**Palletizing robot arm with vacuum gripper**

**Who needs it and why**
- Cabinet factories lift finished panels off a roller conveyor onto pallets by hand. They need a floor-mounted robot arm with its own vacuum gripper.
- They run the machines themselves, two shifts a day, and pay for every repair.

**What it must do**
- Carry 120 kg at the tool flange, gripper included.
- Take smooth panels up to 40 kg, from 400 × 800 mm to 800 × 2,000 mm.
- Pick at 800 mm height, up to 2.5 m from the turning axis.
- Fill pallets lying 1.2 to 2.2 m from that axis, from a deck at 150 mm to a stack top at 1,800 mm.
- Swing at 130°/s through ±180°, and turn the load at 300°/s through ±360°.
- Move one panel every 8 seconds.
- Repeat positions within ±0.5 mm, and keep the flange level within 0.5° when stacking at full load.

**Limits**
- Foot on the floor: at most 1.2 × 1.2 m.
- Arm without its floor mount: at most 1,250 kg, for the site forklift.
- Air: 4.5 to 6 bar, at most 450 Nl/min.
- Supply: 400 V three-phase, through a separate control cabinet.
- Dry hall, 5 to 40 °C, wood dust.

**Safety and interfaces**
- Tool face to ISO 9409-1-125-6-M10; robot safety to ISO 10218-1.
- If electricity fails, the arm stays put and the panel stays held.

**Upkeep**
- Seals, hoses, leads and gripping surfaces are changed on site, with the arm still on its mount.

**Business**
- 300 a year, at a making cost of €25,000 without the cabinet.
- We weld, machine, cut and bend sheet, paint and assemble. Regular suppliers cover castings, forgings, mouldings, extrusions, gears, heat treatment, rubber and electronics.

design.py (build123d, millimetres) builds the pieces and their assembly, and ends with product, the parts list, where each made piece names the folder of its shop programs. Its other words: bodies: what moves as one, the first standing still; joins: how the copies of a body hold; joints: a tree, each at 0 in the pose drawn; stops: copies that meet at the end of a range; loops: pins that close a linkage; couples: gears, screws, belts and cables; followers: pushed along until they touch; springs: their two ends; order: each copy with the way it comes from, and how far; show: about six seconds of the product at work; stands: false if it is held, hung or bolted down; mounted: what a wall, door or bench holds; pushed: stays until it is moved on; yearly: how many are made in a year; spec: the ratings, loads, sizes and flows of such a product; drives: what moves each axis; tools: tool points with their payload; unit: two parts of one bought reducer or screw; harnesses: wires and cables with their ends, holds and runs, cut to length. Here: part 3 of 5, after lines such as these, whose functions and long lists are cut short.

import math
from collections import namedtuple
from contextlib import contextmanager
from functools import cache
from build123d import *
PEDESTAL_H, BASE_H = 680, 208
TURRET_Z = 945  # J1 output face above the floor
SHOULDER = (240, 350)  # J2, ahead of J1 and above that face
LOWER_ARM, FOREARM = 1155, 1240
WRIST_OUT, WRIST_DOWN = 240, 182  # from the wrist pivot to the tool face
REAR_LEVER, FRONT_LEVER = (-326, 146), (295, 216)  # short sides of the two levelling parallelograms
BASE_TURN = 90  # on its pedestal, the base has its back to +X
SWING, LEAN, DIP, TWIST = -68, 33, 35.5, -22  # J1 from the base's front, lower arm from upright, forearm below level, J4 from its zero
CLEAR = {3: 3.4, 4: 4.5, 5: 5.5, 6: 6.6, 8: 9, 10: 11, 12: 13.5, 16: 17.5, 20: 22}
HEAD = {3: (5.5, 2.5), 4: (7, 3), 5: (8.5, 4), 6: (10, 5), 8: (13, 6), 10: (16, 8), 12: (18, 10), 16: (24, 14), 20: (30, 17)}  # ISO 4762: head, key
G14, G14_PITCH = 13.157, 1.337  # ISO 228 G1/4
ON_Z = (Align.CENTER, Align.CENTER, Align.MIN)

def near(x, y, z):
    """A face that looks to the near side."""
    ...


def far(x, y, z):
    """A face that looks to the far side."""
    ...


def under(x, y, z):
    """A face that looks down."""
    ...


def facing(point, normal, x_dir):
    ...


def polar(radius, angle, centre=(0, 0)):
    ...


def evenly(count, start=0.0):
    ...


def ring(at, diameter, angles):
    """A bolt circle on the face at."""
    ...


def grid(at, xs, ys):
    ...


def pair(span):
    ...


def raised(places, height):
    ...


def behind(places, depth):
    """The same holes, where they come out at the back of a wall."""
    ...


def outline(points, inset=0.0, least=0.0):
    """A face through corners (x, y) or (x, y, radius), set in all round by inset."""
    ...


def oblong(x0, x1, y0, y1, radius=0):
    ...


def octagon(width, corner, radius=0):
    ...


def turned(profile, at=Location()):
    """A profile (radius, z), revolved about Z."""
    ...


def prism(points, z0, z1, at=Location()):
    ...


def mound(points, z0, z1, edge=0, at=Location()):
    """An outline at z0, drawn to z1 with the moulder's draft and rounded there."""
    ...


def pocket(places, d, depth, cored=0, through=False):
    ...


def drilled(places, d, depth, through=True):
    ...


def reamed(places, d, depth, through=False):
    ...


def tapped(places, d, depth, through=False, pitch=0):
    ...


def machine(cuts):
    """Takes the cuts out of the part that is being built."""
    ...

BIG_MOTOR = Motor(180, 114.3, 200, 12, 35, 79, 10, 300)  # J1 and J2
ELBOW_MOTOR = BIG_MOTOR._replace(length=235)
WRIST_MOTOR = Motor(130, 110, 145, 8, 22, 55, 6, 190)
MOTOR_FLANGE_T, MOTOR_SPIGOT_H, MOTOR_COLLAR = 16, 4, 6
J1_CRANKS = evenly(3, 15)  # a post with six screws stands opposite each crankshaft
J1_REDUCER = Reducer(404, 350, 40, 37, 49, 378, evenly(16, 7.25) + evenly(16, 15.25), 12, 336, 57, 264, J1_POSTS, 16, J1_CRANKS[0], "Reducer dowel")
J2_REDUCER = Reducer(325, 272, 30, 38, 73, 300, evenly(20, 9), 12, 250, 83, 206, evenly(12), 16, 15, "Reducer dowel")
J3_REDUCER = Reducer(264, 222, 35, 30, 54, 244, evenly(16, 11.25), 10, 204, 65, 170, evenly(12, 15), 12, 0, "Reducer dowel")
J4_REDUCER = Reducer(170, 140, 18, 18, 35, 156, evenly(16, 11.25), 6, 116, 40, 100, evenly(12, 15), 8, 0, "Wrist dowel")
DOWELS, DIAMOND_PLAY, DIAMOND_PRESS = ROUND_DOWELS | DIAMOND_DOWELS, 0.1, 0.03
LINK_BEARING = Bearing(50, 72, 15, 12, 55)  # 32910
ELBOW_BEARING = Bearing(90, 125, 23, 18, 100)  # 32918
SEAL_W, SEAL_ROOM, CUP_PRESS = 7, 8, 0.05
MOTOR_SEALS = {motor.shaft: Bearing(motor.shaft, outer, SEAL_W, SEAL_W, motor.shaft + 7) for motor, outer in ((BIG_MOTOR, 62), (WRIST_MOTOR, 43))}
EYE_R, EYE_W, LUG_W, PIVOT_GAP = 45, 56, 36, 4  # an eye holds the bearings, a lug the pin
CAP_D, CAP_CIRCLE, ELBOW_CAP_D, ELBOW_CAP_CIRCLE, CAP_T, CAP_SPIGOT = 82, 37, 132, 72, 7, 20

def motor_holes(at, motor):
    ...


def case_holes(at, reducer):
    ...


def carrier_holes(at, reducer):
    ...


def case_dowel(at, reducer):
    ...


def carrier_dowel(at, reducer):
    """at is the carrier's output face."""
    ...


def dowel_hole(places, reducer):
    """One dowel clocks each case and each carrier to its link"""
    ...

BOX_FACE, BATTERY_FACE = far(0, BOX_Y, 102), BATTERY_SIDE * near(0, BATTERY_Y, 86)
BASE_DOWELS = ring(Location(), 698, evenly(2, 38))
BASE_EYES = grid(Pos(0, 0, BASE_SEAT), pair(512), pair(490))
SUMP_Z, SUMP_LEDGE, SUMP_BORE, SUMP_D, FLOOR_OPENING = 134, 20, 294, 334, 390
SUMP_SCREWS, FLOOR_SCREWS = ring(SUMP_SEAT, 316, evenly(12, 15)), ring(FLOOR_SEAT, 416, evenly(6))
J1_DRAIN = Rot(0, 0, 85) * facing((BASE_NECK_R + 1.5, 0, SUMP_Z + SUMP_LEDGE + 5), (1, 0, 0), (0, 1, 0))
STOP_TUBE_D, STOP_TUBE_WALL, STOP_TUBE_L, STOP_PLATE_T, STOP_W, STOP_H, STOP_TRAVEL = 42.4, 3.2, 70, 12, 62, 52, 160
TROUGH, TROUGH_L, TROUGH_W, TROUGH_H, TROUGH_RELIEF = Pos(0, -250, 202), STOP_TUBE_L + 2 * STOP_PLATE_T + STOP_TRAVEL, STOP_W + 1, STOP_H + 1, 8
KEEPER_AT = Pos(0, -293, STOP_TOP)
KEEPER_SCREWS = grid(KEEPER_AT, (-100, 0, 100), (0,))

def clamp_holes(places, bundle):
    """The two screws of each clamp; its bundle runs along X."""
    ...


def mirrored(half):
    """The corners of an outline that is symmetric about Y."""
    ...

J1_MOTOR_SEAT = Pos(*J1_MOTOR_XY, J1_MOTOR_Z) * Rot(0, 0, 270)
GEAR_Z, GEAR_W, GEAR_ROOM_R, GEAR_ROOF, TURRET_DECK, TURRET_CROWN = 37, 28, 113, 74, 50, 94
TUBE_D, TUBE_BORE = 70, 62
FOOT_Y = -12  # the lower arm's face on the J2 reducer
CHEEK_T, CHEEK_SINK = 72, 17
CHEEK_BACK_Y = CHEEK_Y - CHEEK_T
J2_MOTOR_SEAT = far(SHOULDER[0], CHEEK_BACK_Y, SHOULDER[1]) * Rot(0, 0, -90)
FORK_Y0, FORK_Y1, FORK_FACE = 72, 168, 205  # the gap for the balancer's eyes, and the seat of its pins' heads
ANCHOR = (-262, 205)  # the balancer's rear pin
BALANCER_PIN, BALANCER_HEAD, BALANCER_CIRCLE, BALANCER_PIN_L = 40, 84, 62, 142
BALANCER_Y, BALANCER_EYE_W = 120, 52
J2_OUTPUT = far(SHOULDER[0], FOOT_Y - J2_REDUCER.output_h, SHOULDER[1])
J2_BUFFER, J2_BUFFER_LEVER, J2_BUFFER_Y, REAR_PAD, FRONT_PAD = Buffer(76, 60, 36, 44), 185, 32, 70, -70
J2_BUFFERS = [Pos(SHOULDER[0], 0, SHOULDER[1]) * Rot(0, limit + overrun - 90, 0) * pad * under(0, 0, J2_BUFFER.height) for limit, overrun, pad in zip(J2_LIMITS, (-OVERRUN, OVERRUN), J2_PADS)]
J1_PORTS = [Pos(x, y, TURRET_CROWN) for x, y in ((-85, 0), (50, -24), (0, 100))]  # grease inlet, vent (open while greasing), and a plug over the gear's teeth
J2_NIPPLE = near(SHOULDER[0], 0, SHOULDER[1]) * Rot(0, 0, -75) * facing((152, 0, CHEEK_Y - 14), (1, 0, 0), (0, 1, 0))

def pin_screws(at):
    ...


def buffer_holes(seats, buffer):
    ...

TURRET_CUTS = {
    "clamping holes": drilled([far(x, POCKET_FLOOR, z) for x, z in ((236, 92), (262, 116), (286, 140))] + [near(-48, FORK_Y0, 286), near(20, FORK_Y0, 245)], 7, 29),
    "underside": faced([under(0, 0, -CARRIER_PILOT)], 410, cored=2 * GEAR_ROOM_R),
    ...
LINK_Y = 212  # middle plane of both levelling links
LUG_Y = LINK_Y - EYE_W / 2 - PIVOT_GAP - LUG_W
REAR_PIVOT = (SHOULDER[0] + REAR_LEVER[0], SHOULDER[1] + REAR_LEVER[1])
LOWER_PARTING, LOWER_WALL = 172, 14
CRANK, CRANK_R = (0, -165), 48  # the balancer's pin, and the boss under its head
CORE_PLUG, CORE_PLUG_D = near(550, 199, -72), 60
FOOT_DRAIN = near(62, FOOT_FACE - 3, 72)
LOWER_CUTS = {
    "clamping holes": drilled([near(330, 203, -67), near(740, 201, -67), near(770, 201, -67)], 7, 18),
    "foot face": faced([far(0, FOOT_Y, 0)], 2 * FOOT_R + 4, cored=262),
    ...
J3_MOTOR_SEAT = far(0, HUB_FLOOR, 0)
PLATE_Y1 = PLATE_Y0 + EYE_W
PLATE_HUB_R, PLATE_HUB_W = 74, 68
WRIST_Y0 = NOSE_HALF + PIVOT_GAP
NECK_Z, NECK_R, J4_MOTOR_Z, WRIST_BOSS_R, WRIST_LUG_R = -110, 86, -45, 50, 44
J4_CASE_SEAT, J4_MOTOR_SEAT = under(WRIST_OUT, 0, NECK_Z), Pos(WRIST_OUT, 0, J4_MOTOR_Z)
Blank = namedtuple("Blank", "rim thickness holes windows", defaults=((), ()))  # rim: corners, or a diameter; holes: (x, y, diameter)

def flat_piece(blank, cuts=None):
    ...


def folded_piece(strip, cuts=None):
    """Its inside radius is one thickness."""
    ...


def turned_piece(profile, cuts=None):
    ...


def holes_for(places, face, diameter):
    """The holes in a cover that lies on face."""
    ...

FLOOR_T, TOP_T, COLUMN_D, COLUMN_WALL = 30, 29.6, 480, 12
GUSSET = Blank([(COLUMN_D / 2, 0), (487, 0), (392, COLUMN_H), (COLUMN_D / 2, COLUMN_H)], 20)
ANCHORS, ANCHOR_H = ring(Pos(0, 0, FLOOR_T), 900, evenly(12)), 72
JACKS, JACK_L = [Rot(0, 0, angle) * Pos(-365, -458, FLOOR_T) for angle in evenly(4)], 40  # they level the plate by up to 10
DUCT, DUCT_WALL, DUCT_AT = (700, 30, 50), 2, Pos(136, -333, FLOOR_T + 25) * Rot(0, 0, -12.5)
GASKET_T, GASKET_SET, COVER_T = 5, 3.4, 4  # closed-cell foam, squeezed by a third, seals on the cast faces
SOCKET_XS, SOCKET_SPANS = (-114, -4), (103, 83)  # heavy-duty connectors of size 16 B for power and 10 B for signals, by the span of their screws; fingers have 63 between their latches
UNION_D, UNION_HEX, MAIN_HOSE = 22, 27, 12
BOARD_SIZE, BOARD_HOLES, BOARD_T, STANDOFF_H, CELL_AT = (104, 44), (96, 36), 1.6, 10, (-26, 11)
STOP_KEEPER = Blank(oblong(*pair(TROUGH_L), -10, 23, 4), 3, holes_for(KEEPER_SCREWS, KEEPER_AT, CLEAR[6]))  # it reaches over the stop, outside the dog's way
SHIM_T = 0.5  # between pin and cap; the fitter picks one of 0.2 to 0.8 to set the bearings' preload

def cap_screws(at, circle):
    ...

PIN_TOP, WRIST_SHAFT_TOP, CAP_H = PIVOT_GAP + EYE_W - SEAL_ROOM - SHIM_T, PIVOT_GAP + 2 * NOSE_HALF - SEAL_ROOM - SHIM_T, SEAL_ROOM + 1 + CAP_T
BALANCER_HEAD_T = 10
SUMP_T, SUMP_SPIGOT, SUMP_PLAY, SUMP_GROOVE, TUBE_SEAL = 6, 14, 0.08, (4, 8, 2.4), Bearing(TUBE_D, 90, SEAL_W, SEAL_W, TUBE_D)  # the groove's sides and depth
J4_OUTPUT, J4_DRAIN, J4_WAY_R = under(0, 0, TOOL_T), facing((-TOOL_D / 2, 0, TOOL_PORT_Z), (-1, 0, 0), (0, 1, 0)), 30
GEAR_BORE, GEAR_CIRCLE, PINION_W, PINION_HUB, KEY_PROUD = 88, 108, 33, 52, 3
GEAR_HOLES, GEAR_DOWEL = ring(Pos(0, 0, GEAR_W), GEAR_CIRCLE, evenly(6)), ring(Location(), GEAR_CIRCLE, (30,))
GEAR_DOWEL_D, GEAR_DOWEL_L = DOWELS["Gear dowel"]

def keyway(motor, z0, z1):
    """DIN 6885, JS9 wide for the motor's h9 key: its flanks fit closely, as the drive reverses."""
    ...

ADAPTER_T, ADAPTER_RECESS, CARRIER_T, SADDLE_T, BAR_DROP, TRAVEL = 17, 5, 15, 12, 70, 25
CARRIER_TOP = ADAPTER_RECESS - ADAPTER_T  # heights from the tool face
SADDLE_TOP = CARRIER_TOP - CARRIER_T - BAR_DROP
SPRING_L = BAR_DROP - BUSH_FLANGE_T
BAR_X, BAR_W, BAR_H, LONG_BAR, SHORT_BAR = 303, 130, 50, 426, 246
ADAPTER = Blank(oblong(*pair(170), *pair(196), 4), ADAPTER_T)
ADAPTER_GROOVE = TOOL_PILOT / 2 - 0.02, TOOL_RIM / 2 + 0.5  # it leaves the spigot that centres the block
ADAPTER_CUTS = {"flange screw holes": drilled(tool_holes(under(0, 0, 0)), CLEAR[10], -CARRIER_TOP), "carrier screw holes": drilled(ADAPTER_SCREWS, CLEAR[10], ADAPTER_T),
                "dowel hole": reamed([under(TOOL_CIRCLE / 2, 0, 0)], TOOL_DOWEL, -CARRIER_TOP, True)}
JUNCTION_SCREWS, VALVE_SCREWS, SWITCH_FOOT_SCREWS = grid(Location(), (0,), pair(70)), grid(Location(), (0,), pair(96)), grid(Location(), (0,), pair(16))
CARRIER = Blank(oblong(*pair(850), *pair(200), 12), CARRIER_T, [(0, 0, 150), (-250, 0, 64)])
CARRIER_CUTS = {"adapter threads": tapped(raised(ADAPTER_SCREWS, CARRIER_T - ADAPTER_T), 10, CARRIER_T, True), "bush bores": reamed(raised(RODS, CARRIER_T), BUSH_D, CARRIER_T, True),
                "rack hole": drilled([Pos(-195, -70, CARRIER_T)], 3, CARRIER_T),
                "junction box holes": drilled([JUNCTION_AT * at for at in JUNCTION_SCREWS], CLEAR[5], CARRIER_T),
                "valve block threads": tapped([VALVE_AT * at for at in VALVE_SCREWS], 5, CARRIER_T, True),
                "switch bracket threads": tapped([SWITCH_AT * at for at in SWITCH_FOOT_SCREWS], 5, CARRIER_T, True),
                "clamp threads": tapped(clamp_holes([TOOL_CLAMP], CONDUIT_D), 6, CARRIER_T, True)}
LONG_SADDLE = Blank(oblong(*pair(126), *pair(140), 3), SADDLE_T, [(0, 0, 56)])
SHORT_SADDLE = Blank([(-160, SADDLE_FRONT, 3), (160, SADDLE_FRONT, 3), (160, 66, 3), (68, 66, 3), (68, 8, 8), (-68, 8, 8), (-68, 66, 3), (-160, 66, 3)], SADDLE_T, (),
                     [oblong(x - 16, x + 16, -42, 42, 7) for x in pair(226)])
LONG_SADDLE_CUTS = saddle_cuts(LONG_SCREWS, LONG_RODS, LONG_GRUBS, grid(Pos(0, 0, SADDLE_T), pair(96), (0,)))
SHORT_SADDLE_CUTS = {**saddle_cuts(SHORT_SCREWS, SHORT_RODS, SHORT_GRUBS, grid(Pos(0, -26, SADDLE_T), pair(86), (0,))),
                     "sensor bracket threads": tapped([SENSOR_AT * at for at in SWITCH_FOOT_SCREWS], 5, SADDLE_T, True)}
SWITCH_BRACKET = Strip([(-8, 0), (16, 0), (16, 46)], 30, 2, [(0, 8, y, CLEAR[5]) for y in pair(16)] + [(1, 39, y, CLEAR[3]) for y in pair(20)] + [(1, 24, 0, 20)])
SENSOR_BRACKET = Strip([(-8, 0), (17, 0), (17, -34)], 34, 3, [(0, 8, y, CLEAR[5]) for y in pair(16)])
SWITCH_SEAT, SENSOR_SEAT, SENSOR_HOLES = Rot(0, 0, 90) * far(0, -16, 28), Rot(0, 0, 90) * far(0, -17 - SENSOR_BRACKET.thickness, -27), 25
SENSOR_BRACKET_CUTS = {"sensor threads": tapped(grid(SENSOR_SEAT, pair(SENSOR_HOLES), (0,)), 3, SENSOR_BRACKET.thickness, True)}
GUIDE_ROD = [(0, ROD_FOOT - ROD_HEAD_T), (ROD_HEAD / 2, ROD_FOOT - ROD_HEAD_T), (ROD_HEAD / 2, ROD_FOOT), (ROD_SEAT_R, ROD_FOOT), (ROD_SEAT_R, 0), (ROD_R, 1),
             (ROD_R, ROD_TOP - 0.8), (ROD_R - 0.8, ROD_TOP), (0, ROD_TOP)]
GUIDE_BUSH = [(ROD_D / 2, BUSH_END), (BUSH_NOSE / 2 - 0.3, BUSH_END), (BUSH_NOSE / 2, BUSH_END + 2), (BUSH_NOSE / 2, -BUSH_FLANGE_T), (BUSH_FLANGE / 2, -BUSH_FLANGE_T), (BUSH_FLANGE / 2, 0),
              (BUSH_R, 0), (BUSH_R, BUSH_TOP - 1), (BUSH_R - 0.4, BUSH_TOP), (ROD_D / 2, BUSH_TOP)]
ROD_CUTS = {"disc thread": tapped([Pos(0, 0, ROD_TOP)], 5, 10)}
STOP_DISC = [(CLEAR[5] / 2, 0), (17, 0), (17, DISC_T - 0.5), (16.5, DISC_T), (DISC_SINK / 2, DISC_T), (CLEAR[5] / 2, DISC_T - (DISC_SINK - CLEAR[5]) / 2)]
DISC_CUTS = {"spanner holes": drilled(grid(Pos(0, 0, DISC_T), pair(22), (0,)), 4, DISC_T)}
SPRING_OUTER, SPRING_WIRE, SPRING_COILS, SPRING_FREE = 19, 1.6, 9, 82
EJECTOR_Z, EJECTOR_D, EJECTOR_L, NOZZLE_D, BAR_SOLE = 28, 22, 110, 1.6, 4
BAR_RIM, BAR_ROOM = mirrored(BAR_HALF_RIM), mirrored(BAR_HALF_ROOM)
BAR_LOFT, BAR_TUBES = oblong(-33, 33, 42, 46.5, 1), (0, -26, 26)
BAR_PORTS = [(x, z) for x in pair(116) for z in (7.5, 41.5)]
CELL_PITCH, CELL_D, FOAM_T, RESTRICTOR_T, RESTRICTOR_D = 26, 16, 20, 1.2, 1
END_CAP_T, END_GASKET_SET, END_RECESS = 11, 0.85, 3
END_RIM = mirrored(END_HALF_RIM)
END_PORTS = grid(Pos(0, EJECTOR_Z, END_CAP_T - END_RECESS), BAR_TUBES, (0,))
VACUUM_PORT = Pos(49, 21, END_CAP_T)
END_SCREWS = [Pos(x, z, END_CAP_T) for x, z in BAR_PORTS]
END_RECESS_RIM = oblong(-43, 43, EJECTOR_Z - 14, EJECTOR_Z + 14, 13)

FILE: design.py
EXHAUST_WINDOW = oblong(-37, 37, EJECTOR_Z - 10, EJECTOR_Z + 10, 9.5)  # its edges keep the silencers in
GRILLE = Blank(oblong(-42.7, 42.7, -13.7, 13.7, 13), END_RECESS, (),
               [oblong(-30, 30, 5, 10.5, 2), oblong(-12, 12, -10.5, 2, 2), *([(way * x, y, r) for x, y, r in ((15, -10.5, 2), (39, -10.5, 9), (39, 2, 2), (15, 2, 2))] for way in (-1, 1))])
EXHAUST_CAP_CUTS = {"counterbores": pocket(END_SCREWS, 9.5, 5), "screw holes": drilled(END_SCREWS, CLEAR[5], END_CAP_T)}
END_CAP_CUTS = {**EXHAUST_CAP_CUTS, "ports": tapped(END_PORTS, G14, END_CAP_T - END_RECESS, True, G14_PITCH), "vacuum port": tapped([VACUUM_PORT], 5, END_CAP_T, True)}
END_GASKET = Blank(END_RIM, 1, holes_for(END_SCREWS, Location(), CLEAR[5]) + holes_for(END_PORTS, Location(), 20) + holes_for([VACUUM_PORT], Location(), 6))


def cells(length):
    count = int(length // CELL_PITCH)
    return [(CELL_PITCH * (i - 1.5), CELL_PITCH * (k - (count - 1) / 2)) for k in range(count) for i in range(4)[::(-1) ** k]]


def bar_cuts(length):
    ends = [end * Pos(x, z) for end in bar_ends(length) for x, z in BAR_PORTS]
    return {"cells": drilled([under(x, y, 0) for x, y in cells(length)], 8, BAR_SOLE), "suction ports": drilled([under(0, length / 2 - y, 0) for y in (45, 70)], 10, EJECTOR_Z - 6),
            "end threads": tapped(ends, 5, 16), "ejector seat": drilled([bar_ends(length)[0] * Pos(0, EJECTOR_Z)], EJECTOR_D + 2, 2, through=False)}


def bar_ends(length):
    """The air's end, then the exhaust's."""
    return [Rot(0, 0, angle) * far(0, -length / 2, 0) for angle in (180, 0)]


def pad(length, thickness, hole):
    """The short bar's pad has wings, which reach to the long bars."""
    x, y, wing, tip = BAR_W / 2, length / 2 + END_CAP_T, 52, BAR_X - BAR_W / 2 - 3
    half = [(x, -y, 2), (x, y, 2)] + [(wing, y, 2), (wing, tip, 2), (-wing, tip, 2), (-wing, y, 2)] * (length == SHORT_BAR)
    return Blank(half + [(-a, -b, r) for a, b, r in half], thickness, [(*cell, hole) for cell in cells(length)])


def make_adapter_block():
    with BuildPart() as block:
        add(flat_piece(ADAPTER))
        add(turned(oblong(*ADAPTER_GROOVE, -CARRIER_TOP, ADAPTER_T)), mode=Mode.SUBTRACT)
        machine(ADAPTER_CUTS)
    return block.part


def make_carrier_plate():
    return flat_piece(CARRIER, CARRIER_CUTS)


def make_long_saddle():
    return flat_piece(LONG_SADDLE, LONG_SADDLE_CUTS)


def make_short_saddle():
    return flat_piece(SHORT_SADDLE, SHORT_SADDLE_CUTS)


def make_guide_rod():
    return turned_piece(GUIDE_ROD, ROD_CUTS)


def make_guide_bush():
    return turned_piece(GUIDE_BUSH)


def make_stop_disc():
    return turned_piece(STOP_DISC, DISC_CUTS)


def make_bar_spring():
    return turned_piece(oblong(SPRING_OUTER / 2 - SPRING_WIRE, SPRING_OUTER / 2, 0, SPRING_L))


def extruded_bar(length):
    return far(0, length / 2, 0) * flat_piece(Blank(BAR_RIM, length, [(x, EJECTOR_Z, EJECTOR_D) for x in BAR_TUBES] + [(*port, 4.2) for port in BAR_PORTS], [BAR_ROOM, BAR_LOFT]))


def vacuum_bar(length):
    with BuildPart() as bar:
        add(extruded_bar(length))
        machine(bar_cuts(length))
    return bar.part


def make_long_bar():
    return vacuum_bar(LONG_BAR)


def make_short_bar():
    return vacuum_bar(SHORT_BAR)


def bar_cap(windows, cuts):
    with BuildPart() as cap:
        add(flat_piece(Blank(END_RIM, END_CAP_T, (), windows)))
        extrude(Pos(0, 0, END_CAP_T) * outline(END_RECESS_RIM), -END_RECESS, mode=Mode.SUBTRACT)
        machine(cuts)
    return cap.part


def make_end_cap():
    return bar_cap([], END_CAP_CUTS)


def make_exhaust_cap():
    return bar_cap([EXHAUST_WINDOW], EXHAUST_CAP_CUTS)


def make_exhaust_grille():
    return flat_piece(GRILLE)


def make_end_gasket():
    return flat_piece(END_GASKET)


def make_long_restrictor():
    return flat_piece(pad(LONG_BAR, RESTRICTOR_T, RESTRICTOR_D))


def make_short_restrictor():
    return flat_piece(pad(SHORT_BAR, RESTRICTOR_T, RESTRICTOR_D))


def make_long_foam():
    return flat_piece(pad(LONG_BAR, FOAM_T, CELL_D))


def make_short_foam():
    return flat_piece(pad(SHORT_BAR, FOAM_T, CELL_D))


def make_switch_bracket():
    return folded_piece(SWITCH_BRACKET)


def make_sensor_bracket():
    return folded_piece(SENSOR_BRACKET, SENSOR_BRACKET_CUTS)


# ---------------------------------------------------------------- bought: motors, reducers, balancer
ENCODER_L, BRAKE_L, RUNNING, PILOT_PLAY = 36, 52, 0.05, 0.025


def rod(diameter, z0, z1, at=Location()):
    return turned(oblong(0, diameter / 2, z0, z1), at)


def hexagon(across, z0, z1):
    return prism([polar(across / math.sqrt(3), angle) for angle in evenly(6)], z0, z1)


def motor_can(motor):
    width = motor.flange - 6
    return octagon(width, width - math.sqrt(2) * (motor.circle / 2 - motor.screw - 2), 6)


def motor_sockets(motor):
    """The mouths of the power and encoder sockets: straight on the wrist motor, angled on the others."""
    feet = (motor.flange / 2 - 3, motor.length - ENCODER_L - BRAKE_L - 18), (motor.flange * 0.3, motor.length - ENCODER_L / 2)
    return [facing((x + 18, 0, z), (1, 0, 0), (0, 1, 0)) if motor == WRIST_MOTOR else far(x + 17, -24, z) for x, z in feet]

def socket(motor, which, diameter):
    mouth = motor_sockets(motor)[which]
    x, _, z = mouth.position
    return [rod(diameter, -22 if motor == WRIST_MOTOR else -38, 0, mouth), prism(oblong(x - 22, x - (15 if motor == WRIST_MOTOR else 2), -13, 13), z - 13, z + 13)]


@cache
def make_motor_stator(motor):
    end, seal = motor.length - ENCODER_L - BRAKE_L, MOTOR_SEALS[motor.shaft]
    with BuildPart() as stator:
        extrude(outline(octagon(motor.flange, motor.flange / 9, 3)), MOTOR_FLANGE_T)
        extrude(outline(motor_can(motor)), end)
        add([rod(motor.spigot - 0.04, -MOTOR_SPIGOT_H, 0), *socket(motor, 0, 21)])
        add([rod(seal.land + 2 * RUNNING, -MOTOR_SPIGOT_H, end), rod(motor.flange * 0.55, 24, end - 14)], mode=Mode.SUBTRACT)
        add(rod(seal.outer - CUP_PRESS, -MOTOR_SPIGOT_H, SEAL_W - MOTOR_SPIGOT_H), mode=Mode.SUBTRACT)
        add(turned(oblong(motor.spigot / 2 + 2.5, motor.spigot / 2 + 6, 0, 2)), mode=Mode.SUBTRACT)
        machine({"flange holes": drilled(motor_holes(Pos(0, 0, MOTOR_FLANGE_T), motor), CLEAR[motor.screw], MOTOR_FLANGE_T)})
    return stator.part


@cache
def make_motor_rotor(motor):
    end = motor.length - ENCODER_L - BRAKE_L
    with BuildPart() as rotor:
        add([rod(motor.shaft, -motor.reach, 0), rod(MOTOR_SEALS[motor.shaft].land, -MOTOR_COLLAR, end + 30), rod(12, end, motor.length - 14)])
        add([rod(motor.flange * 0.55 - 1.5, 24 + RUNNING, end - 14 - RUNNING), rod(motor.flange * 0.62, end + 10, end + 16), rod(44, motor.length - 20, motor.length - 17)])  # magnets, brake disc, code disc
        add(prism(oblong(0, motor.shaft / 2 + KEY_PROUD, *pair(motor.key - 0.04)), 2 - motor.reach, 30 - motor.reach))
        machine({"end thread": tapped([under(0, 0, -motor.reach)], 8, 20)})
    return rotor.part


@cache
def make_motor_brake(motor):
    end = motor.length - ENCODER_L
    with BuildPart() as brake:
        add(prism(motor_can(motor), end - BRAKE_L, end))
        chamfer(brake.faces().sort_by(Axis.Z)[-1].edges(), 4)
        add([rod(motor.shaft + 9, end - BRAKE_L, end), rod(motor.flange * 0.62 + 3, end - BRAKE_L + 9.7, end - BRAKE_L + 16.3)], mode=Mode.SUBTRACT)
    return brake.part


@cache
def make_motor_encoder(motor):
    start, radius = motor.length - ENCODER_L, motor.flange * 0.3
    with BuildPart() as encoder:
        add(turned([(0, motor.length), (radius - 2, motor.length, 5), (radius, start), (7, start), (7, start + 14), (24, start + 14), (24, motor.length - 10), (0, motor.length - 10)]))
        add(socket(motor, 1, 17))
    return encoder.part


def pin_ring(reducer, play):
    """Where the main bearings and the ring of pins hold the carrier in the case."""
    r = reducer.carrier / 2 - PILOT_PLAY + play
    return [(r, reducer.flange_h - 6 - play), (r - 5, reducer.flange_h - 6 - play), (r - 5, play - 4), (r, play - 4)]


def make_reducer_case(reducer):
    pilot, bore, groove = reducer.pilot / 2 - PILOT_PLAY, reducer.carrier / 2 - PILOT_PLAY + RUNNING, -reducer.pilot_h / 2
    profile = [(bore, -reducer.pilot_h), (pilot - 1, -reducer.pilot_h), (pilot, 1 - reducer.pilot_h), (pilot, groove - 2), (pilot - 2.4, groove - 2), (pilot - 2.4, groove + 2),
               (pilot, groove + 2), (pilot, 0), (reducer.outer / 2, 0), (reducer.outer / 2, reducer.flange_h), (pilot, reducer.flange_h), (pilot, reducer.body_h), (bore, reducer.body_h),
               *pin_ring(reducer, RUNNING)]
    return turned_piece(profile, {"flange holes": drilled(case_holes(Pos(0, 0, reducer.flange_h), reducer), CLEAR[reducer.case_screw], reducer.flange_h),
                                  "dowel hole": dowel_hole(behind(case_dowel(Location(), reducer), 0), reducer)})


def carrier_threads(reducer):
    return tapped(carrier_holes(Pos(0, 0, reducer.output_h), reducer), reducer.carrier_screw, 2 * reducer.carrier_screw)


def input_profile(motor, play=0.0):
    """The input gear, in the motor's frame."""
    r, z = motor.shaft / 2 + 8 + play, -motor.reach
    return [(0, z + 34), (r, z + 34), (r, z - 8 + play), (r + 3, z - 8 + play), (r + 3, z - 24 - play), (0, z - 24 - play)]


def sleeve_profile(play=0.0):
    """The hollow input of the J1 reducer, from its output face."""
    return [(39 - play, -60 - play), (56 + play, -60 - play), (56 + play, -40 + play), (50 + play, -40 + play), (50 + play, 14), (64, 14), (64, GEAR_Z),
            (GEAR_BORE / 2 - 0.02, GEAR_Z), (GEAR_BORE / 2 - 0.02, GEAR_Z + 12), (39 - play, GEAR_Z + 12)]


def make_reducer_carrier(reducer, room, screw_holes=None):
    r = reducer.carrier / 2 - PILOT_PLAY
    with BuildPart() as carrier:
        add(turned([(0, reducer.output_h), (r - 1, reducer.output_h), (r, reducer.output_h - 1), *pin_ring(reducer, 0), (r, 2 - reducer.pilot_h), (0, 2 - reducer.pilot_h)]))
        add(room, mode=Mode.SUBTRACT)
        machine({**(screw_holes or {"output threads": carrier_threads(reducer)}), "dowel hole": dowel_hole(carrier_dowel(Pos(0, 0, reducer.output_h), reducer), reducer)})
    return carrier.part


def input_room(motor, at):
    """The room in a carrier for input gear and motor shaft; at is the motor's flange."""
    return [turned(input_profile(motor, RUNNING), at), rod(motor.shaft + 16 + 2 * RUNNING, -motor.reach, 0, at)]


def face_groove(reducer, bore, cord):
    """For an O-ring in the output face."""
    return turned(oblong(bore / 2 - 0.5, bore / 2 + cord + 0.5, reducer.output_h - SQUEEZED * cord, reducer.output_h))


def grease_ways(reducer, radius, diameter, angles):
    return [rod(diameter, -reducer.pilot_h, reducer.output_h, at) for at in ring(Location(), 2 * radius, angles)]


J1_CARRIER_T, J1_SINK = J1_REDUCER.output_h + J1_REDUCER.pilot_h - 2, 20
J1_SCREWS = behind(carrier_holes(Location(), J1_REDUCER), J1_CARRIER_T)  # they go up through the carrier into the turret


def make_j1_carrier():
    top = Pos(0, 0, J1_REDUCER.output_h)
    room = [turned(sleeve_profile(RUNNING), top), rod(TUBE_D + 0.2, -120, 0, top), turned(oblong(30, TUBE_D / 2 + 2.4, -82, -78), top),
            face_groove(J1_REDUCER, *O_RINGS["J1 carrier O-ring"]), *grease_ways(J1_REDUCER, 96, 30, J1_CRANKS)]
    holes = [top * at for at in J1_SCREWS]
    return make_reducer_carrier(J1_REDUCER, room, {"counterbores": pocket(holes, 26, J1_SINK), "screw holes": drilled(holes, CLEAR[16], J1_CARRIER_T)})


def make_j2_carrier():
    return make_reducer_carrier(J2_REDUCER, [*input_room(BIG_MOTOR, Pos(0, 0, FOOT_Y - CHEEK_BACK_Y)), face_groove(J2_REDUCER, *O_RINGS["J2 carrier O-ring"]),
                                             *grease_ways(J2_REDUCER, 50, 24, evenly(3))])


def make_j4_carrier():
    return make_reducer_carrier(J4_REDUCER, [*input_room(WRIST_MOTOR, under(0, 0, NECK_Z - J4_MOTOR_Z)), face_groove(J4_REDUCER, *O_RINGS["J4 carrier O-ring"]),
                                             *grease_ways(J4_REDUCER, J4_WAY_R, 10, evenly(2))])


@cache
def make_reducer_input(motor):
    with BuildPart() as gear:
        add(turned(input_profile(motor)))
        add([rod(motor.shaft + 0.02, -motor.reach - 1, 0), keyway(motor, -motor.reach, 0)], mode=Mode.SUBTRACT)
    return gear.part


SLEEVE_THREADS = tapped(raised(GEAR_HOLES, GEAR_Z - GEAR_W), 8, GEAR_Z - 14, True)


def make_j1_input():
    return turned_piece(sleeve_profile(), {"gear threads": SLEEVE_THREADS, "dowel hole": reamed(raised(GEAR_DOWEL, GEAR_Z), GEAR_DOWEL_D, GEAR_DOWEL_L / 2)})


# Nitrogen at 175 bar on a rod of 40 gives 22 kN, and 28 kN when shut. It takes up to 4600 N m of J2's 7200, and leaves 3100 at most to the drive.
# It comes empty, so that its rod slides by hand to meet the pins. It is charged through its valve once they are screwed in, and bled there before they are drawn.
# Z runs from the cylinder's eye to the rod's.
BALANCER_SHUT, BALANCER_OPEN, BALANCER_END, BALANCER_ROD, PISTON_T = 500, 692, 392, 40, 24
BALANCER_BORE, GAS_ROOM_D, GAS_ROOM_L = 75, 70, 76  # the piston stops on the rim of a gas room, into which the valve opens
PISTON_PORT, PISTON_PORT_CIRCLE = 10, 57  # the gas passes through the piston, so that it pushes on the rod's area alone


def balancer_eye():
    return turned(oblong(BALANCER_PIN / 2 + 2, 34, *pair(BALANCER_EYE_W)), near(0, 0, 0))


def make_balancer_cylinder():
    gland = BALANCER_END - 20
    stop = gland - PISTON_T - BALANCER_OPEN + BALANCER_SHUT
    with BuildPart() as cylinder:
        add([balancer_eye(), rod(22, 36, 53, facing((0, 0, 100), (-1, 0, 0), (0, 1, 0)))])
        add(turned([(0, 26), (20, 26), (22, 50), (45, 64, 4), (45, BALANCER_END, 4), (BALANCER_ROD / 2 + RUNNING, BALANCER_END), (BALANCER_ROD / 2 + RUNNING, gland),
                    (BALANCER_BORE / 2, gland), (BALANCER_BORE / 2, stop), (GAS_ROOM_D / 2, stop), (GAS_ROOM_D / 2, stop - GAS_ROOM_L, 6), (0, stop - GAS_ROOM_L)]))
    return cylinder.part


def make_balancer_rod():
    piston = BALANCER_END - 20 - BALANCER_OPEN
    with BuildPart() as piston_rod:
        add([balancer_eye(), rod(BALANCER_ROD, piston, -26), rod(BALANCER_BORE - 2 * RUNNING, piston - PISTON_T, piston)])
        machine({"ports": drilled(ring(Pos(0, 0, piston), PISTON_PORT_CIRCLE, evenly(4)), PISTON_PORT, PISTON_T)})
    return piston_rod.part


# ---------------------------------------------------------------- bought: bearings, seals, fasteners
O_RINGS = {"J1 reducer O-ring": (345, 3), "J2 reducer O-ring": (267, 3), "J3 reducer O-ring": (217, 3), "J4 reducer O-ring": (135, 3),
           "Motor O-ring": (120, 2.5), "Wrist motor O-ring": (116, 2.5), "Tube O-ring": (69, 3), "Sump O-ring": (289, 3),
           "J1 carrier O-ring": (300, 3), "J2 carrier O-ring": (150, 3), "J4 carrier O-ring": (78, 2.5)}
SQUEEZED = 0.8  # a groove's depth, in cords
BUFFER_SOLE = 9


def raceway(bearing, z):
    return bearing.outer / 2 - 0.3 * bearing.width + 0.2 * z


@cache
def make_bearing_cup(bearing):
    return turned_piece([(raceway(bearing, 0), 0), (bearing.outer / 2, 0, 0.6), (bearing.outer / 2, bearing.cup), (raceway(bearing, bearing.cup), bearing.cup)])


@cache
def make_bearing_cone(bearing):
    rib, low, high = bearing.bore / 2 + 0.25 * bearing.width, 1.5, bearing.width - 2.5
    return turned_piece([(bearing.bore / 2, 0), (rib, 0), (rib, low), (raceway(bearing, low) - 0.03, low), (raceway(bearing, high) - 0.03, high), (rib + 2, high),
                         (rib + 2, bearing.width), (bearing.bore / 2, bearing.width, 0.6)])


@cache
def make_shaft_seal(bearing):
    lip, outer = bearing.land / 2, bearing.outer / 2
    return turned_piece([(lip + 1, SEAL_W), (outer, SEAL_W), (outer, 0), (outer - 1.5, 0), (outer - 1.5, SEAL_W - 1.5), (lip + 2.5, SEAL_W - 1.5), (lip + 2.5, 1.5), (lip, 1.5), (lip, 3)])


def make_o_ring(bore, cord):
    with BuildPart() as o_ring:
        Torus((bore + cord) / 2, cord / 2)
    return o_ring.part


def make_sleeve(bore, outer, length):
    return turned_piece(oblong(bore / 2, outer / 2, 0, length))


def make_dowel(diameter, length):
    lead = diameter / 10
    return turned_piece([(0, 0), (diameter / 2 - lead, 0), (diameter / 2, lead), (diameter / 2, length - lead), (diameter / 2 - lead, length), (0, length)])


def make_diamond_dowel(diameter, length):
    """Its lower half is a round s6 shank, for an H7 hole. The upper half bears on two lands, and is relieved along X, which is set toward the other fit."""
    radius, land = diameter / 2, diameter / 5
    with BuildPart() as dowel:
        add(make_dowel(diameter + DIAMOND_PRESS, length))
        with BuildSketch(mode=Mode.PRIVATE) as head:
            add(outline(mirrored([(land / 2, -radius, 0), (0.8 * radius, 0, 0), (land / 2, radius, 0)])))
            Circle(radius - DIAMOND_PLAY / 2, mode=Mode.INTERSECT)
        with BuildSketch(Plane.XY.offset(length / 2)):
            Circle(diameter)
            add(head.sketch, mode=Mode.SUBTRACT)
        extrude(amount=length / 2, mode=Mode.SUBTRACT)
    return dowel.part


def shank(d, length):
    return [(0, -length), (0.42 * d, -length), (d / 2, 0.08 * d - length)]


@cache
def make_cap_screw(d, length):
    head, key = HEAD[d]
    with BuildPart() as screw:
        add(turned([*shank(d, length), (d / 2, 0), (head / 2, 0), (head / 2, 0.9 * d), (head / 2 - 0.1 * d, d), (0, d)]))
        add(hexagon(key, 0.45 * d, d), mode=Mode.SUBTRACT)
    return screw.part


def make_countersunk_screw():
    with BuildPart() as screw:
        add(turned([*shank(5, 12), (2.5, -3.1), (5.6, 0), (0, 0)]))
        add(hexagon(3, -2, 0), mode=Mode.SUBTRACT)
    return screw.part


def make_headless(d, length, key):
    """A set screw or a taper plug."""
    with BuildPart() as screw:
        add(turned([*shank(d, length), (d / 2, 0), (0, 0)]))
        add(hexagon(key, -length / 2, 0), mode=Mode.SUBTRACT)
    return screw.part


def make_hex_bolt():
    with BuildPart() as bolt:
        add([turned([*shank(20, JACK_L), (10, 0), (0, 0)]), hexagon(30, 0, 12.5)])
    return bolt.part


def make_anchor_stud():
    return turned_piece([*shank(20, ANCHOR_H), (10, 0), (0, 0)])


def make_nut(d, across, height):
    with BuildPart() as nut:
        add(hexagon(across, 0, height))
        add(rod(d, 0, height), mode=Mode.SUBTRACT)
    return nut.part


def make_slot_nut():
    with BuildPart() as nut:
        add(prism([(-6.75, 0), (-6.75, -2), (-4.6, -6.4), (4.6, -6.4), (6.75, -2), (6.75, 0), (3.9, 0), (3.9, 1.2), (-3.9, 1.2), (-3.9, 0)], -11, 11, far(0, 0, 0)))
        add(rod(8, -7, 2), mode=Mode.SUBTRACT)
    return nut.part


def make_eye_bolt():
    with BuildPart() as bolt:
        add(turned([*shank(16, 27), (8, 0), (17.5, 0), (17.5, 5), (5, 12), (0, 12)]))
        with Locations(far(0, 0, 30.5)):
            Torus(24.5, 7)
    return bolt.part


def make_grease_nipple():
    with BuildPart() as nipple:
        add([turned([*shank(10, 5.5), (5, 0), (3.5, 3), (2.2, 7), (3.25, 8.5), (2, 11), (0, 11)]), hexagon(11, 0, 3)])
    return nipple.part


def make_buffer(buffer):
    length, width, height, _ = buffer
    holes = buffer_holes([Pos(0, 0, height)], buffer)
    return flat_piece(Blank(oblong(*pair(length), *pair(width), 5), height), {"counterbores": pocket(holes, 14.5, height - BUFFER_SOLE), "holes": drilled(holes, CLEAR[8], height)})


def make_core_plug():
    """Its barb snaps in behind the arm's wall."""
    r, z = CORE_PLUG_D / 2, 1.8 - LOWER_WALL
    return turned_piece([(0, 0), (r - 2, 0), (r - 2, z - 4), (r - 1, z - 4), (r + 0.6, z - 0.5), (r, z), (r, 0), (36, 0), (34, 4), (0, 6)])


# ---------------------------------------------------------------- bought: wiring and air
CLAMP_L, CLAMP_EAR, CLAMP_SOLE = 22, 18, 5
CLIP_D, CLIP_W, CLIP_FOOT = 10, 12, 2.4
CLIP_AXIS = facing((0, -12, (CLIP_D + CLIP_FOOT) / 2), (1, 0, 0), (0, 1, 0))


@cache
def make_clamp(bundle):
    axis = facing((0, 0, CLAMP_SOLE + bundle / 2), (1, 0, 0), (0, 1, 0))
    with BuildPart() as clamp:
        extrude(outline(oblong(*pair(CLAMP_L), *pair(bundle + 28), 5)), CLAMP_EAR)
        add(rod(bundle + 4.4, *pair(CLAMP_L), axis))
        add(rod(bundle, *pair(CLAMP_L), axis), mode=Mode.SUBTRACT)
        machine({"holes": drilled(clamp_holes([under(0, 0, 0)], bundle), CLEAR[6], CLAMP_EAR)})
    return clamp.part


def make_lead_clip():
    with BuildPart() as clip:
        extrude(outline(oblong(*pair(CLIP_W), CLIP_AXIS.position.Y, CLIP_W / 2)), CLIP_FOOT)
        add(rod(CLIP_D + CLIP_FOOT, *pair(CLIP_W), CLIP_AXIS))
        add([rod(CLIP_D, *pair(CLIP_W), CLIP_AXIS), rod(CLEAR[5], 0, CLIP_FOOT)], mode=Mode.SUBTRACT)
    return clip.part


def make_tie_mount():
    with BuildPart() as mount:
        Box(19, 19, 1.5, align=ON_Z)
        Box(9, 8, 5, align=ON_Z)
        add(prism(oblong(-2.5, 2.5, -4, 4), 1.5, 3.5), mode=Mode.SUBTRACT)
    return mount.part


def make_standoff():
    with BuildPart() as standoff:
        add([rod(3, -COVER_T, 0), hexagon(5.5, 0, STANDOFF_H)])
        add(rod(3, 3, STANDOFF_H), mode=Mode.SUBTRACT)
    return standoff.part


HOOD_H = 88
HOOD_GLANDS = [facing((0, -span / 3, HOOD_H + 26), (0, -1, 2), (1, 0, 0)) for span in SOCKET_SPANS]
LATCH = [(21, 1), (23.4, 1), (23.4, 36), (22.4, 36), (21.6, 31), (21.6, 30), (22.4, 30), (22.4, 3.5), (21, 3.5)]


def make_base_socket(span):
    with BuildPart() as frame:
        add(flat_piece(Blank(oblong(*pair(43), *pair(span + 10), 4), 4, holes_for(grid(Location(), pair(32), pair(span)), Location(), CLEAR[4]))))
        add(prism(oblong(*pair(35), *pair(span - 18), 3), -10, 16))
        add([prism(LATCH, -12, 12, Rot(0, 0, angle) * far(0, 0, 0)) for angle in (0, 180)])
    return frame.part


def make_hood(which, gland):
    span = SOCKET_SPANS[which]
    with BuildPart() as hood:
        add(mound(oblong(*pair(43), *pair(span - 10), 6), 4, HOOD_H, 3))
        add([rod(gland, -42, 0, HOOD_GLANDS[which]), prism([(-20, 22), (20, 22), (22.2, 28), (22.2, 29.9), (-22.2, 29.9), (-22.2, 28)], -14, 14, far(0, 0, 0))])
        add(prism(oblong(*pair(35), *pair(span - 18), 3), 4, 16), mode=Mode.SUBTRACT)
    return hood.part


def make_bulkhead_union():
    with BuildPart() as union:
        add([rod(UNION_D, -20, 0), hexagon(UNION_HEX, 0, 6), rod(21, 6, 18)])
        add(rod(7.5, -20, 18), mode=Mode.SUBTRACT)
    return union.part


def make_tool_socket():
    with BuildPart() as feed_through:
        add([rod(16, -14, 0), hexagon(19, 0, 4), rod(14, 4, 14)])
    return feed_through.part


ELBOW_MOUTH = facing((23.5, 0, 15.5), (1, 0, 0), (0, 1, 0))


def make_air_elbow():
    with BuildPart() as elbow:
        add([rod(G14, -7, 0), hexagon(16, 0, 5.5), rod(15.5, 5.5, 24), rod(14, -23.5, 0, ELBOW_MOUTH)])
        add([rod(6, -7, 19), rod(5.6, -23.5, 0, ELBOW_MOUTH)], mode=Mode.SUBTRACT)
    return elbow.part


SILENCER_L, VACUUM_SWITCH_L = 80, 26


def make_silencer():
    return make_sleeve(16, EJECTOR_D + 0.06, SILENCER_L)


def make_vacuum_switch():
    with BuildPart() as switch:
        add([rod(5, -4, 0), hexagon(10, 0, 5), rod(10, 5, VACUUM_SWITCH_L)])
        add(rod(1.5, -4, 3), mode=Mode.SUBTRACT)
    return switch.part


def make_ejector():
    """The suction windows lie between its two sealing collars; the end cap holds its rim in the seat."""
    r = EJECTOR_D / 2 + 0.03
    with BuildPart() as ejector:
        add(turned([(4, 0), (r + 0.9, 0), (r + 0.9, -2), (r, -2.55), (r, -22), (r - 2, -22), (r - 2, -92), (r, -92), (r, 1 - EJECTOR_L), (r - 1, -EJECTOR_L), (6, -EJECTOR_L), (3, -40), (NOZZLE_D / 2, -26), (NOZZLE_D / 2, -20), (4, -12)]))
        add([rod(4, -r, r, near(0, 0, -z)) for z in (45, 70)], mode=Mode.SUBTRACT)
    return ejector.part


def flank(x, y, z, angle):
    """A mouth in an upright face that looks toward angle."""
    return facing((x, y, z), (*polar(1, angle), 0), (0, 0, 1))


VALVE_MOUTHS = {"air": flank(-46, 22, 16, 180), "gauge": flank(-46, -2, 16, 180), "signals": flank(-46, -24, 40, 180), **{f"out{k}": flank(24 * k - 24, 48, 42, 90) for k in range(3)}}
JUNCTION_MOUTHS = {"in": flank(62, 34, 48, 0), "switch": flank(62, -4, 48, 0), "sensor": flank(62, -34, 48, 0), "valves": flank(14, -72, 36, -90),
                   **{f"vacuum {k}": flank(26 * k - 52, 72, 36, 90) for k in (1, 2, 3)}}
SWITCH_MOUTHS = {"air": under(0, -8, -10), "lead": under(0, 0, -10)}
SENSOR_MOUTH = facing((21, 10, 6), (1, 0, 0), (0, 1, 0))


def make_valve_block():
    with BuildPart() as block:
        add([prism(oblong(-38, 38, -40, 40, 2), 0, 28), prism(oblong(-12, 12, -55, 55, 3), 0, 6)])
        add([prism(oblong(x - 11, x + 11, -38, 40, 2), 28, 56) for x in (-24, 0, 24)] + [prism(oblong(x - 8, x + 8, -36, -8, 2), 56, 68) for x in (-24, 0, 24)])
        add([rod(21 if name == "air" else 15, -14, 0, at) for name, at in VALVE_MOUTHS.items()])
        add([rod(12, 56, 66, at) for at in grid(Location(), (-24, 0, 24), (8, 28))])  # silencers
        machine({"holes": drilled(raised(VALVE_SCREWS, 6), CLEAR[5], 6), "tie rod holes": drilled([flank(-38, y, 9, 180) for y in (-32, -18)], 3, 4, through=False)})
    return block.part


JUNCTION_THREADS = tapped(behind(JUNCTION_SCREWS, 0), 5, 12)


def make_junction_box():
    with BuildPart() as box:
        add([prism(oblong(-46, 46, -56, 56, 6), 0, 58), prism(oblong(-47.5, 47.5, -57.5, 57.5, 7), 58, 72)])
        add(prism(oblong(-43, 43, -53, 53, 4), 16, 69), mode=Mode.SUBTRACT)
        add([rod(20, -17, 0, at) for at in JUNCTION_MOUTHS.values()])
        lid_screws = grid(Pos(0, 0, 70), pair(80), pair(100))
        add([rod(11, -54, -0.5, at) for at in lid_screws])
        add([turned(oblong(3.5, 4.5, 0, 2), at) for at in lid_screws] + [prism(oblong(-3.5, 3.5, -0.6, 0.6), 1, 2, at) for at in lid_screws], mode=Mode.SUBTRACT)
        add(turned(oblong(9, 10, -1, 0), flank(46, 0, 22, 0)), mode=Mode.SUBTRACT)  # a knock-out
        machine({"inserts": JUNCTION_THREADS})
    return box.part


SWITCH_THREADS = tapped(grid(under(0, 11, 0), pair(20), (0,)), 3, 6)


def make_pressure_switch():
    with BuildPart() as switch:
        extrude(outline(oblong(-16, 16, -16, 16, 2)), 28)
        add(prism(oblong(-13, 13, -5, 12, 1), 27.4, 28), mode=Mode.SUBTRACT)
        add([prism(oblong(x - 3.5, x + 3.5, -13, -8, 1), 28, 29) for x in (-9, 0, 9)] + [rod(7, -11, 0, at) for at in SWITCH_MOUTHS.values()])
        machine({"threads": SWITCH_THREADS})
    return switch.part


def make_panel_sensor():
    with BuildPart() as sensor:
        add(flat_piece(Blank(oblong(-17, 17, -5, 22, 1.5), 12, [(x, 0, CLEAR[3]) for x in pair(SENSOR_HOLES)])))
        add([rod(6, -5, 0, SENSOR_MOUTH), rod(4, 12, 13, Pos(-11, 14))])
        add(rod(4, 10.5, 12, Pos(11, 14)), mode=Mode.SUBTRACT)  # the range's trimmer
    return sensor.part


BASE = Pos(0, 0, PEDESTAL_H) * Rot(0, 0, BASE_TURN)
TURRET = Pos(0, 0, TURRET_Z) * Rot(0, 0, BASE_TURN + 90 + SWING)
LOWER = TURRET * Pos(SHOULDER[0], 0, SHOULDER[1]) * Rot(0, LEAN - 90, 0)
PLATE = LOWER * Pos(LOWER_ARM, 0, 0) * Rot(0, 90 - LEAN, 0)
FORE = PLATE * Rot(0, DIP, 0)
WRIST = FORE * Pos(FOREARM, 0, 0) * Rot(0, -DIP, 0)
REAR = TURRET * Pos(REAR_PIVOT[0], LINK_Y, REAR_PIVOT[1]) * Rot(0, LEAN - 90, 0)
UPPER = PLATE * Pos(FRONT_LEVER[0], LINK_Y, FRONT_LEVER[1]) * Rot(0, DIP, 0)
TOOL = WRIST * Pos(WRIST_OUT, 0, -WRIST_DOWN) * Rot(0, 0, TWIST - 90)
DECK = TOOL * Pos(0, 0, CARRIER_TOP - CARRIER_T)
SADDLES = {name: TOOL * Pos(x, 0, SADDLE_TOP - SADDLE_T) for name, x in (("left bar", -BAR_X), ("middle bar", 0), ("right bar", BAR_X))}
BARS = {name: at * Pos(0, 0, -BAR_H) * Rot(0, 0, -90 * (name == "middle bar")) for name, at in SADDLES.items()}
STOP = BASE * TROUGH * facing((-STOP_TRAVEL / 2, 0, STOP_H / 2), (1, 0, 0), (0, 1, 0))
CONNECTORS, BATTERY_LID = BASE * BOX_FACE * Pos(0, 0, GASKET_SET), BASE * BATTERY_FACE * Pos(0, 0, GASKET_SET)
MOTORS = {"J1": (BIG_MOTOR, TURRET * J1_MOTOR_SEAT), "J2": (BIG_MOTOR, TURRET * J2_MOTOR_SEAT), "J3": (ELBOW_MOTOR, FORE * J3_MOTOR_SEAT), "J4": (WRIST_MOTOR, WRIST * J4_MOTOR_SEAT)}
PIVOTS = {"rear": TURRET * near(REAR_PIVOT[0], LUG_Y + LUG_W, REAR_PIVOT[1]), "rear top": REAR * near(LOWER_ARM, LUG_W / 2, 0), "front top": UPPER * near(0, LUG_W / 2, 0),
          "lug": WRIST * near(FRONT_LEVER[0], LUG_Y + LUG_W, FRONT_LEVER[1]), "wrist": WRIST * far(0, WRIST_Y0, 0),
          "elbow": LOWER * near(LOWER_ARM, PLATE_Y1 - PLATE_HUB_W - PIVOT_GAP, 0)}


def point(at, x=0, y=0, z=0):
    return [round(v, 4) for v in (at * Pos(x, y, z)).position]


def way(at, x=0, y=0, z=1):
    return [round(v, 7) + 0.0 for v in (at * Pos(x, y, z)).position - at.position]


def within(frame, places):
    return [frame * at for at in places]


CRANK_EYE, ANCHOR_EYE = Vector(point(LOWER, CRANK[0], BALANCER_Y, CRANK[1])), Vector(point(TURRET, ANCHOR[0], BALANCER_Y, ANCHOR[1]))
STRUT = ANCHOR_EYE - CRANK_EYE
CYLINDER, PISTON = (facing(eye, STRUT, Vector(way(TURRET, 0, 1, 0)).cross(STRUT)) for eye in (CRANK_EYE, ANCHOR_EYE))

# ---------------------------------------------------------------- the copies, in their order of assembly
PLACES, BODIES, JOINS, ORDER = {}, {}, [], []
PAINTED, BRIGHT = "Painted screw", "Bright screw"
BENCHES = [ORDER]


def copy_of(name, body, at):
    PLACES.setdefault(name, []).append(at)
    BODIES.setdefault(body, []).append(f"{name}-{len(PLACES[name])}")
    return BODIES[body][-1]


def put(names, direction, travel):
    BENCHES[-1].append({"put": names, "from": direction, "travel": travel})


def fit(name, body, places, travel=60, come=(0, 0, 1), join=()):
    """Copies that come in along their own axis. join is a kind of join and the copies that they are joined to."""
    names, batches = [copy_of(name, body, at) for at in places], {}
    for copy, at in zip(names, places):
        batches.setdefault(tuple(way(at, *come)), []).append(copy)
        JOINS.extend([copy, other, join[0]] for other in join[1:])
    for direction, batch in batches.items():
        put(batch, list(direction), travel)
    return names[0]


def screw(d, length, body, places, kind="Screw"):
    """Class 12.9, or 8.8 if bright. Every thread of the robot gets a medium threadlocker, which also seals those that pass through a cover."""
    fit(f"{kind} M{d}x{length}", body, places, length + d)


@contextmanager
def bench(name, *path):
    """A group that is built aside and then brought in; path leads from its place outward."""
    BENCHES.append([])
    yield
    steps = BENCHES.pop()
    BENCHES[-1] += [{"group": name, "steps": steps}, {"put": [f"@{name}"], "path": list(path)}]


def fit_clamps(name, body, places, bundle, come=(0, 0, 1), travel=45, length=30):
    fit(name, body, places, travel, come)
    screw(6, length, body, raised(clamp_holes(places, bundle), CLAMP_EAR), BRIGHT)


def fit_dowel(reducer, body, link, holes):
    """It is pressed halfway into the link."""
    fit(reducer.dowel, body, raised(holes, -DOWELS[reducer.dowel][1] / 2), 20, join=("press", link))


def fit_reducer(joint, reducer, housing, case, carrier, gear, length):
    """case, carrier and gear are (body, place). The case is screwed to its housing."""
    body, at = case
    fit_dowel(reducer, body, housing, case_dowel(at, reducer))
    with bench(f"{joint} reducer", way(at, z=150)):
        put([copy_of(f"{joint} reducer {part}", *where) for part, where in (("case", case), ("carrier", carrier), ("input", gear))], way(at), 100)
        fit(f"{joint} reducer O-ring", body, [at * under(0, 0, -reducer.pilot_h / 2)])
    screw(reducer.case_screw, length, body, case_holes(at * Pos(0, 0, reducer.flange_h), reducer), PAINTED if joint in ("J3", "J4") else "Screw")


def fit_carrier_seal(joint, body, face):
    """At J1, J2 and J4 the grease stands against the output face."""
    name = f"{joint} carrier O-ring"
    fit(name, body, [face * Pos(0, 0, -SQUEEZED * O_RINGS[name][1] / 2)])


def fit_buffers(name, body, seats, buffer):
    fit(name, body, seats, 30)
    screw(8, 20, body, raised(buffer_holes(seats, buffer), BUFFER_SOLE))


def fit_motor(joint, name, body, length):
    motor, at = MOTORS[joint]
    rotor = f"{joint} rotor"
    with bench(f"{joint} motor", way(at, z=130)):
        frame = [copy_of(f"{name} {part}", body, at) for part in ("stator", "brake", "encoder")]
        put(frame + [copy_of(f"{name} rotor", rotor, at)], way(at), 100)
        fit("Wrist motor seal" if motor == WRIST_MOTOR else "Motor seal", body, [at * Pos(0, 0, -MOTOR_SPIGOT_H)], 100, (0, 0, -1), ("press", frame[0]))
        fit("Wrist motor O-ring" if motor == WRIST_MOTOR else "Motor O-ring", body, [at * under(0, 0, 1)], 100)
        if joint == "J1":
            fit("Pinion", rotor, [at * Pos(0, 0, -motor.reach)], 90, (0, 0, -1))
            fit("Pinion washer", rotor, [at * under(0, 0, -motor.reach)])
            screw(8, 20, rotor, [at * under(0, 0, -motor.reach - 4)])
    screw(motor.screw, length, body, motor_holes(at * Pos(0, 0, MOTOR_FLANGE_T), motor))


def fit_bearings(body, eye, pivot, width=EYE_W):
    """Two taper roller bearings, back to back, and their seals."""
    name, bearing = ("Elbow", ELBOW_BEARING) if pivot == "elbow" else ("Link", LINK_BEARING)
    for mouth in (PIVOTS[pivot] * under(0, 0, PIVOT_GAP), PIVOTS[pivot] * Pos(0, 0, PIVOT_GAP + width)):
        floor = mouth * Pos(0, 0, -bearing.width - SEAL_ROOM)
        cup = copy_of(f"{name} bearing cup", body, floor)
        put([cup, copy_of(f"{name} bearing cone", PIN_BODIES[pivot], floor)], way(mouth), 50)
        JOINS.append([cup, eye, "press"])
        fit(f"{name} seal", body, [mouth * Pos(0, 0, -SEAL_W)], join=("press", eye))


def fit_pin(pivot, lug):
    fit("Link pin", PIN_BODIES[pivot], [PIVOTS[pivot]], 180, (0, 0, -1), ("press", lug))
    fit("Pivot spacer", PIN_BODIES[pivot], [PIVOTS[pivot]])


def fit_cap(pivot, width=EYE_W):
    """It draws the cones and the spacer up against the lug, as far as its shim lets it."""
    name, circle, d, length = ("Elbow", ELBOW_CAP_CIRCLE, 8, 20) if pivot == "elbow" else ("Pivot", CAP_CIRCLE, 6, 20)
    at = PIVOTS[pivot] * Pos(0, 0, PIVOT_GAP + width - SEAL_ROOM)
    fit(f"{name} shim", PIN_BODIES[pivot], raised([at], -SHIM_T))
    fit(f"{name} cap", PIN_BODIES[pivot], [at])
    screw(d, length, PIN_BODIES[pivot], cap_screws(at * Pos(0, 0, CAP_H - d - 0.5), circle), PAINTED)


PIN_BODIES = {"rear": "turret", "rear top": "rear link", "front top": "upper link", "lug": "wrist", "wrist": "wrist", "elbow": "lower arm"}
RING_T, LOCK_WASHER_T = 0.8, 0.7  # the earth lead's terminal, and the washer that bites into the iron under it
PLATE_PIVOTS = (("rear top", EYE_W), ("front top", EYE_W), ("elbow", PLATE_HUB_W))


def build_pedestal():
    floor = fit("Floor plate", "base", [Location()])
    column = fit("Column", "base", [Pos(0, 0, FLOOR_T)], join=("weld", floor))
    top = fit("Top plate", "base", [BASE * Pos(0, 0, -TOP_T)], join=("weld", column))
    fit("Gusset", "base", [Rot(0, 0, angle) * far(0, GUSSET.thickness / 2, FLOOR_T) for angle in evenly(4, 45)], 300, (1, 0, 0), ("weld", floor, column, top))
    fit("Jacking bolt", "base", raised(JACKS, JACK_L - FLOOR_T))
    fit("Anchor stud", "base", behind(ANCHORS, FLOOR_T), come=(0, 0, -1))  # without the 170 that are bonded in the concrete
    fit("Anchor washer", "base", ANCHORS)
    fit("Anchor nut", "base", raised(ANCHORS, 3))
    fit("Cable duct", "base", [DUCT_AT], join=("rests", floor))  # without the cell's own cables
    for name, at in zip(("Base dowel", "Base diamond dowel"), raised(BASE_DOWELS, -15)):
        fit(name, "base", [BASE * at], join=("press", top))

def build_swing():
    base = fit("Base", "base", [BASE])
    fit("Grease plug", "base", [BASE * J1_DRAIN])
    fit_reducer("J1", J1_REDUCER, base, ("base", BASE * Pos(0, 0, BASE_H)), ("turret", TURRET * Pos(0, 0, -J1_REDUCER.output_h)), ("centre gear", GEAR), 60)
    fit("Tube O-ring", "turret", [TURRET * Pos(0, 0, -80)], 150)
    fit_carrier_seal("J1", "turret", TURRET)
    with bench("centre gear", [0, 0, 60]):  # its dowel is pressed in on an anvil, so that the force doesn't go through the reducer's bearings
        gear = fit("Centre gear", "centre gear", [GEAR * Pos(0, 0, GEAR_Z)])
        fit("Gear dowel", "centre gear", within(GEAR, behind(raised(GEAR_DOWEL, GEAR_Z + GEAR_DOWEL_L / 2), 0)), 20, join=("press", gear))
    screw(8, 35, "centre gear", within(GEAR, raised(GEAR_HOLES, GEAR_Z - 8.5)))
    with bench("turret", [0, 0, 250]):
        turret = fit("Turret", "turret", [TURRET])
        fit("Cable tube", "turret", [TURRET], 150, (0, 0, -1), ("press", turret))
        fit_dowel(J1_REDUCER, "turret", turret, within(TURRET, TURRET_CUTS["carrier dowel hole"].places + TURRET_CUTS["J2 dowel hole"].places))
    screw(16, 100, "turret", within(TURRET, raised(J1_SCREWS, -J1_SINK)))
    sump = BASE * Pos(0, 0, SUMP_Z)
    with bench("sump cover", [0, 0, -180]):
        cover = fit("Sump cover", "base", [sump])
        fit("Tube seal", "base", [sump * under(0, 0, SUMP_SPIGOT - SEAL_ROOM + SEAL_W)], come=(0, 0, -1), join=("press", cover))  # open toward the grease, which presses its lip on
        fit("Sump O-ring", "base", raised([sump], sum(SUMP_GROOVE[:2]) / 2))
    screw(6, 16, "base", within(BASE, raised(SUMP_SCREWS, SUMP_T)))


def build_base():
    """The robot is built on a stand that leaves the base's floor open."""
    build_swing()
    fit("Eye bolt", "base", within(BASE, BASE_EYES))
    with bench("trailing stop", [0, 0, TROUGH_H + 2], way(BASE, 0, -250, 0)):
        tube = fit("Stop tube", "trailing stop", [STOP])
        fit("Stop plate", "trailing stop", raised([STOP, STOP * under(0, 0, 0)], STOP_TUBE_L / 2), join=("weld", tube))
    fit("Stop keeper", "base", [BASE * KEEPER_AT], 30)
    screw(6, 12, "base", within(BASE, raised(KEEPER_SCREWS, STOP_KEEPER.thickness)), BRIGHT)


def build_turret():
    fit("Grease nipple", "turret", within(TURRET, [J1_PORTS[0], J2_NIPPLE]), 20)
    fit("Grease plug", "turret", within(TURRET, J1_PORTS[1:]), 20)
    fit_motor("J1", "Main motor", "turret", 35)
    for name, at in zip(("Rear buffer", "Front buffer"), J2_BUFFERS):
        fit_buffers(name, "turret", [TURRET * at], J2_BUFFER)


def build_lower_arm():
    with bench("lower arm", way(LOWER, 0, CHEEK_T, 0), way(LOWER, 400, 0, -400)):
        arm = fit("Lower arm", "lower arm", [LOWER])
        fit("Grease plug", "lower arm", [LOWER * FOOT_DRAIN])
        fit("Core plug", "lower arm", [LOWER * CORE_PLUG], join=("snap", arm))
        fit_dowel(J3_REDUCER, "lower arm", arm, within(LOWER, LOWER_CUTS["J3 dowel hole"].places))
        fit_reducer("J2", J2_REDUCER, arm, ("lower arm", LOWER * far(0, FOOT_Y, 0)), ("turret", TURRET * far(SHOULDER[0], FOOT_Y, SHOULDER[1])), ("J2 rotor", MOTORS["J2"][1]), 60)
        fit_carrier_seal("J2", "turret", TURRET * J2_OUTPUT)
    screw(16, 80, "turret", carrier_holes(TURRET * J2_MOTOR_SEAT * Pos(0, 0, -CHEEK_SINK), J2_REDUCER))
    fit_motor("J2", "Main motor", "turret", 35)
    with bench("balancer", way(CYLINDER, -75, 0, 0), way(CYLINDER, z=-900)):
        parts = [copy_of("Balancer cylinder", "balancer cylinder", CYLINDER), copy_of("Balancer rod", "balancer rod", PISTON)]
        put(parts, [0, 0, 1], 100)
        for part, body, at in zip(parts, ("balancer cylinder", "balancer rod"), (CYLINDER, PISTON)):
            fit("Balancer bush", body, [at * near(0, -25, 0)], join=("press", part))
    for name, body, at in (("Crank pin", "lower arm", LOWER * near(CRANK[0], FORK_FACE, CRANK[1])), ("Anchor pin", "turret", TURRET * near(ANCHOR[0], FORK_FACE, ANCHOR[1]))):
        fit(name, body, [at], 160)
        screw(6, 16, body, pin_screws(at * Pos(0, 0, BALANCER_HEAD_T - 6)), PAINTED if body == "turret" else "Screw")
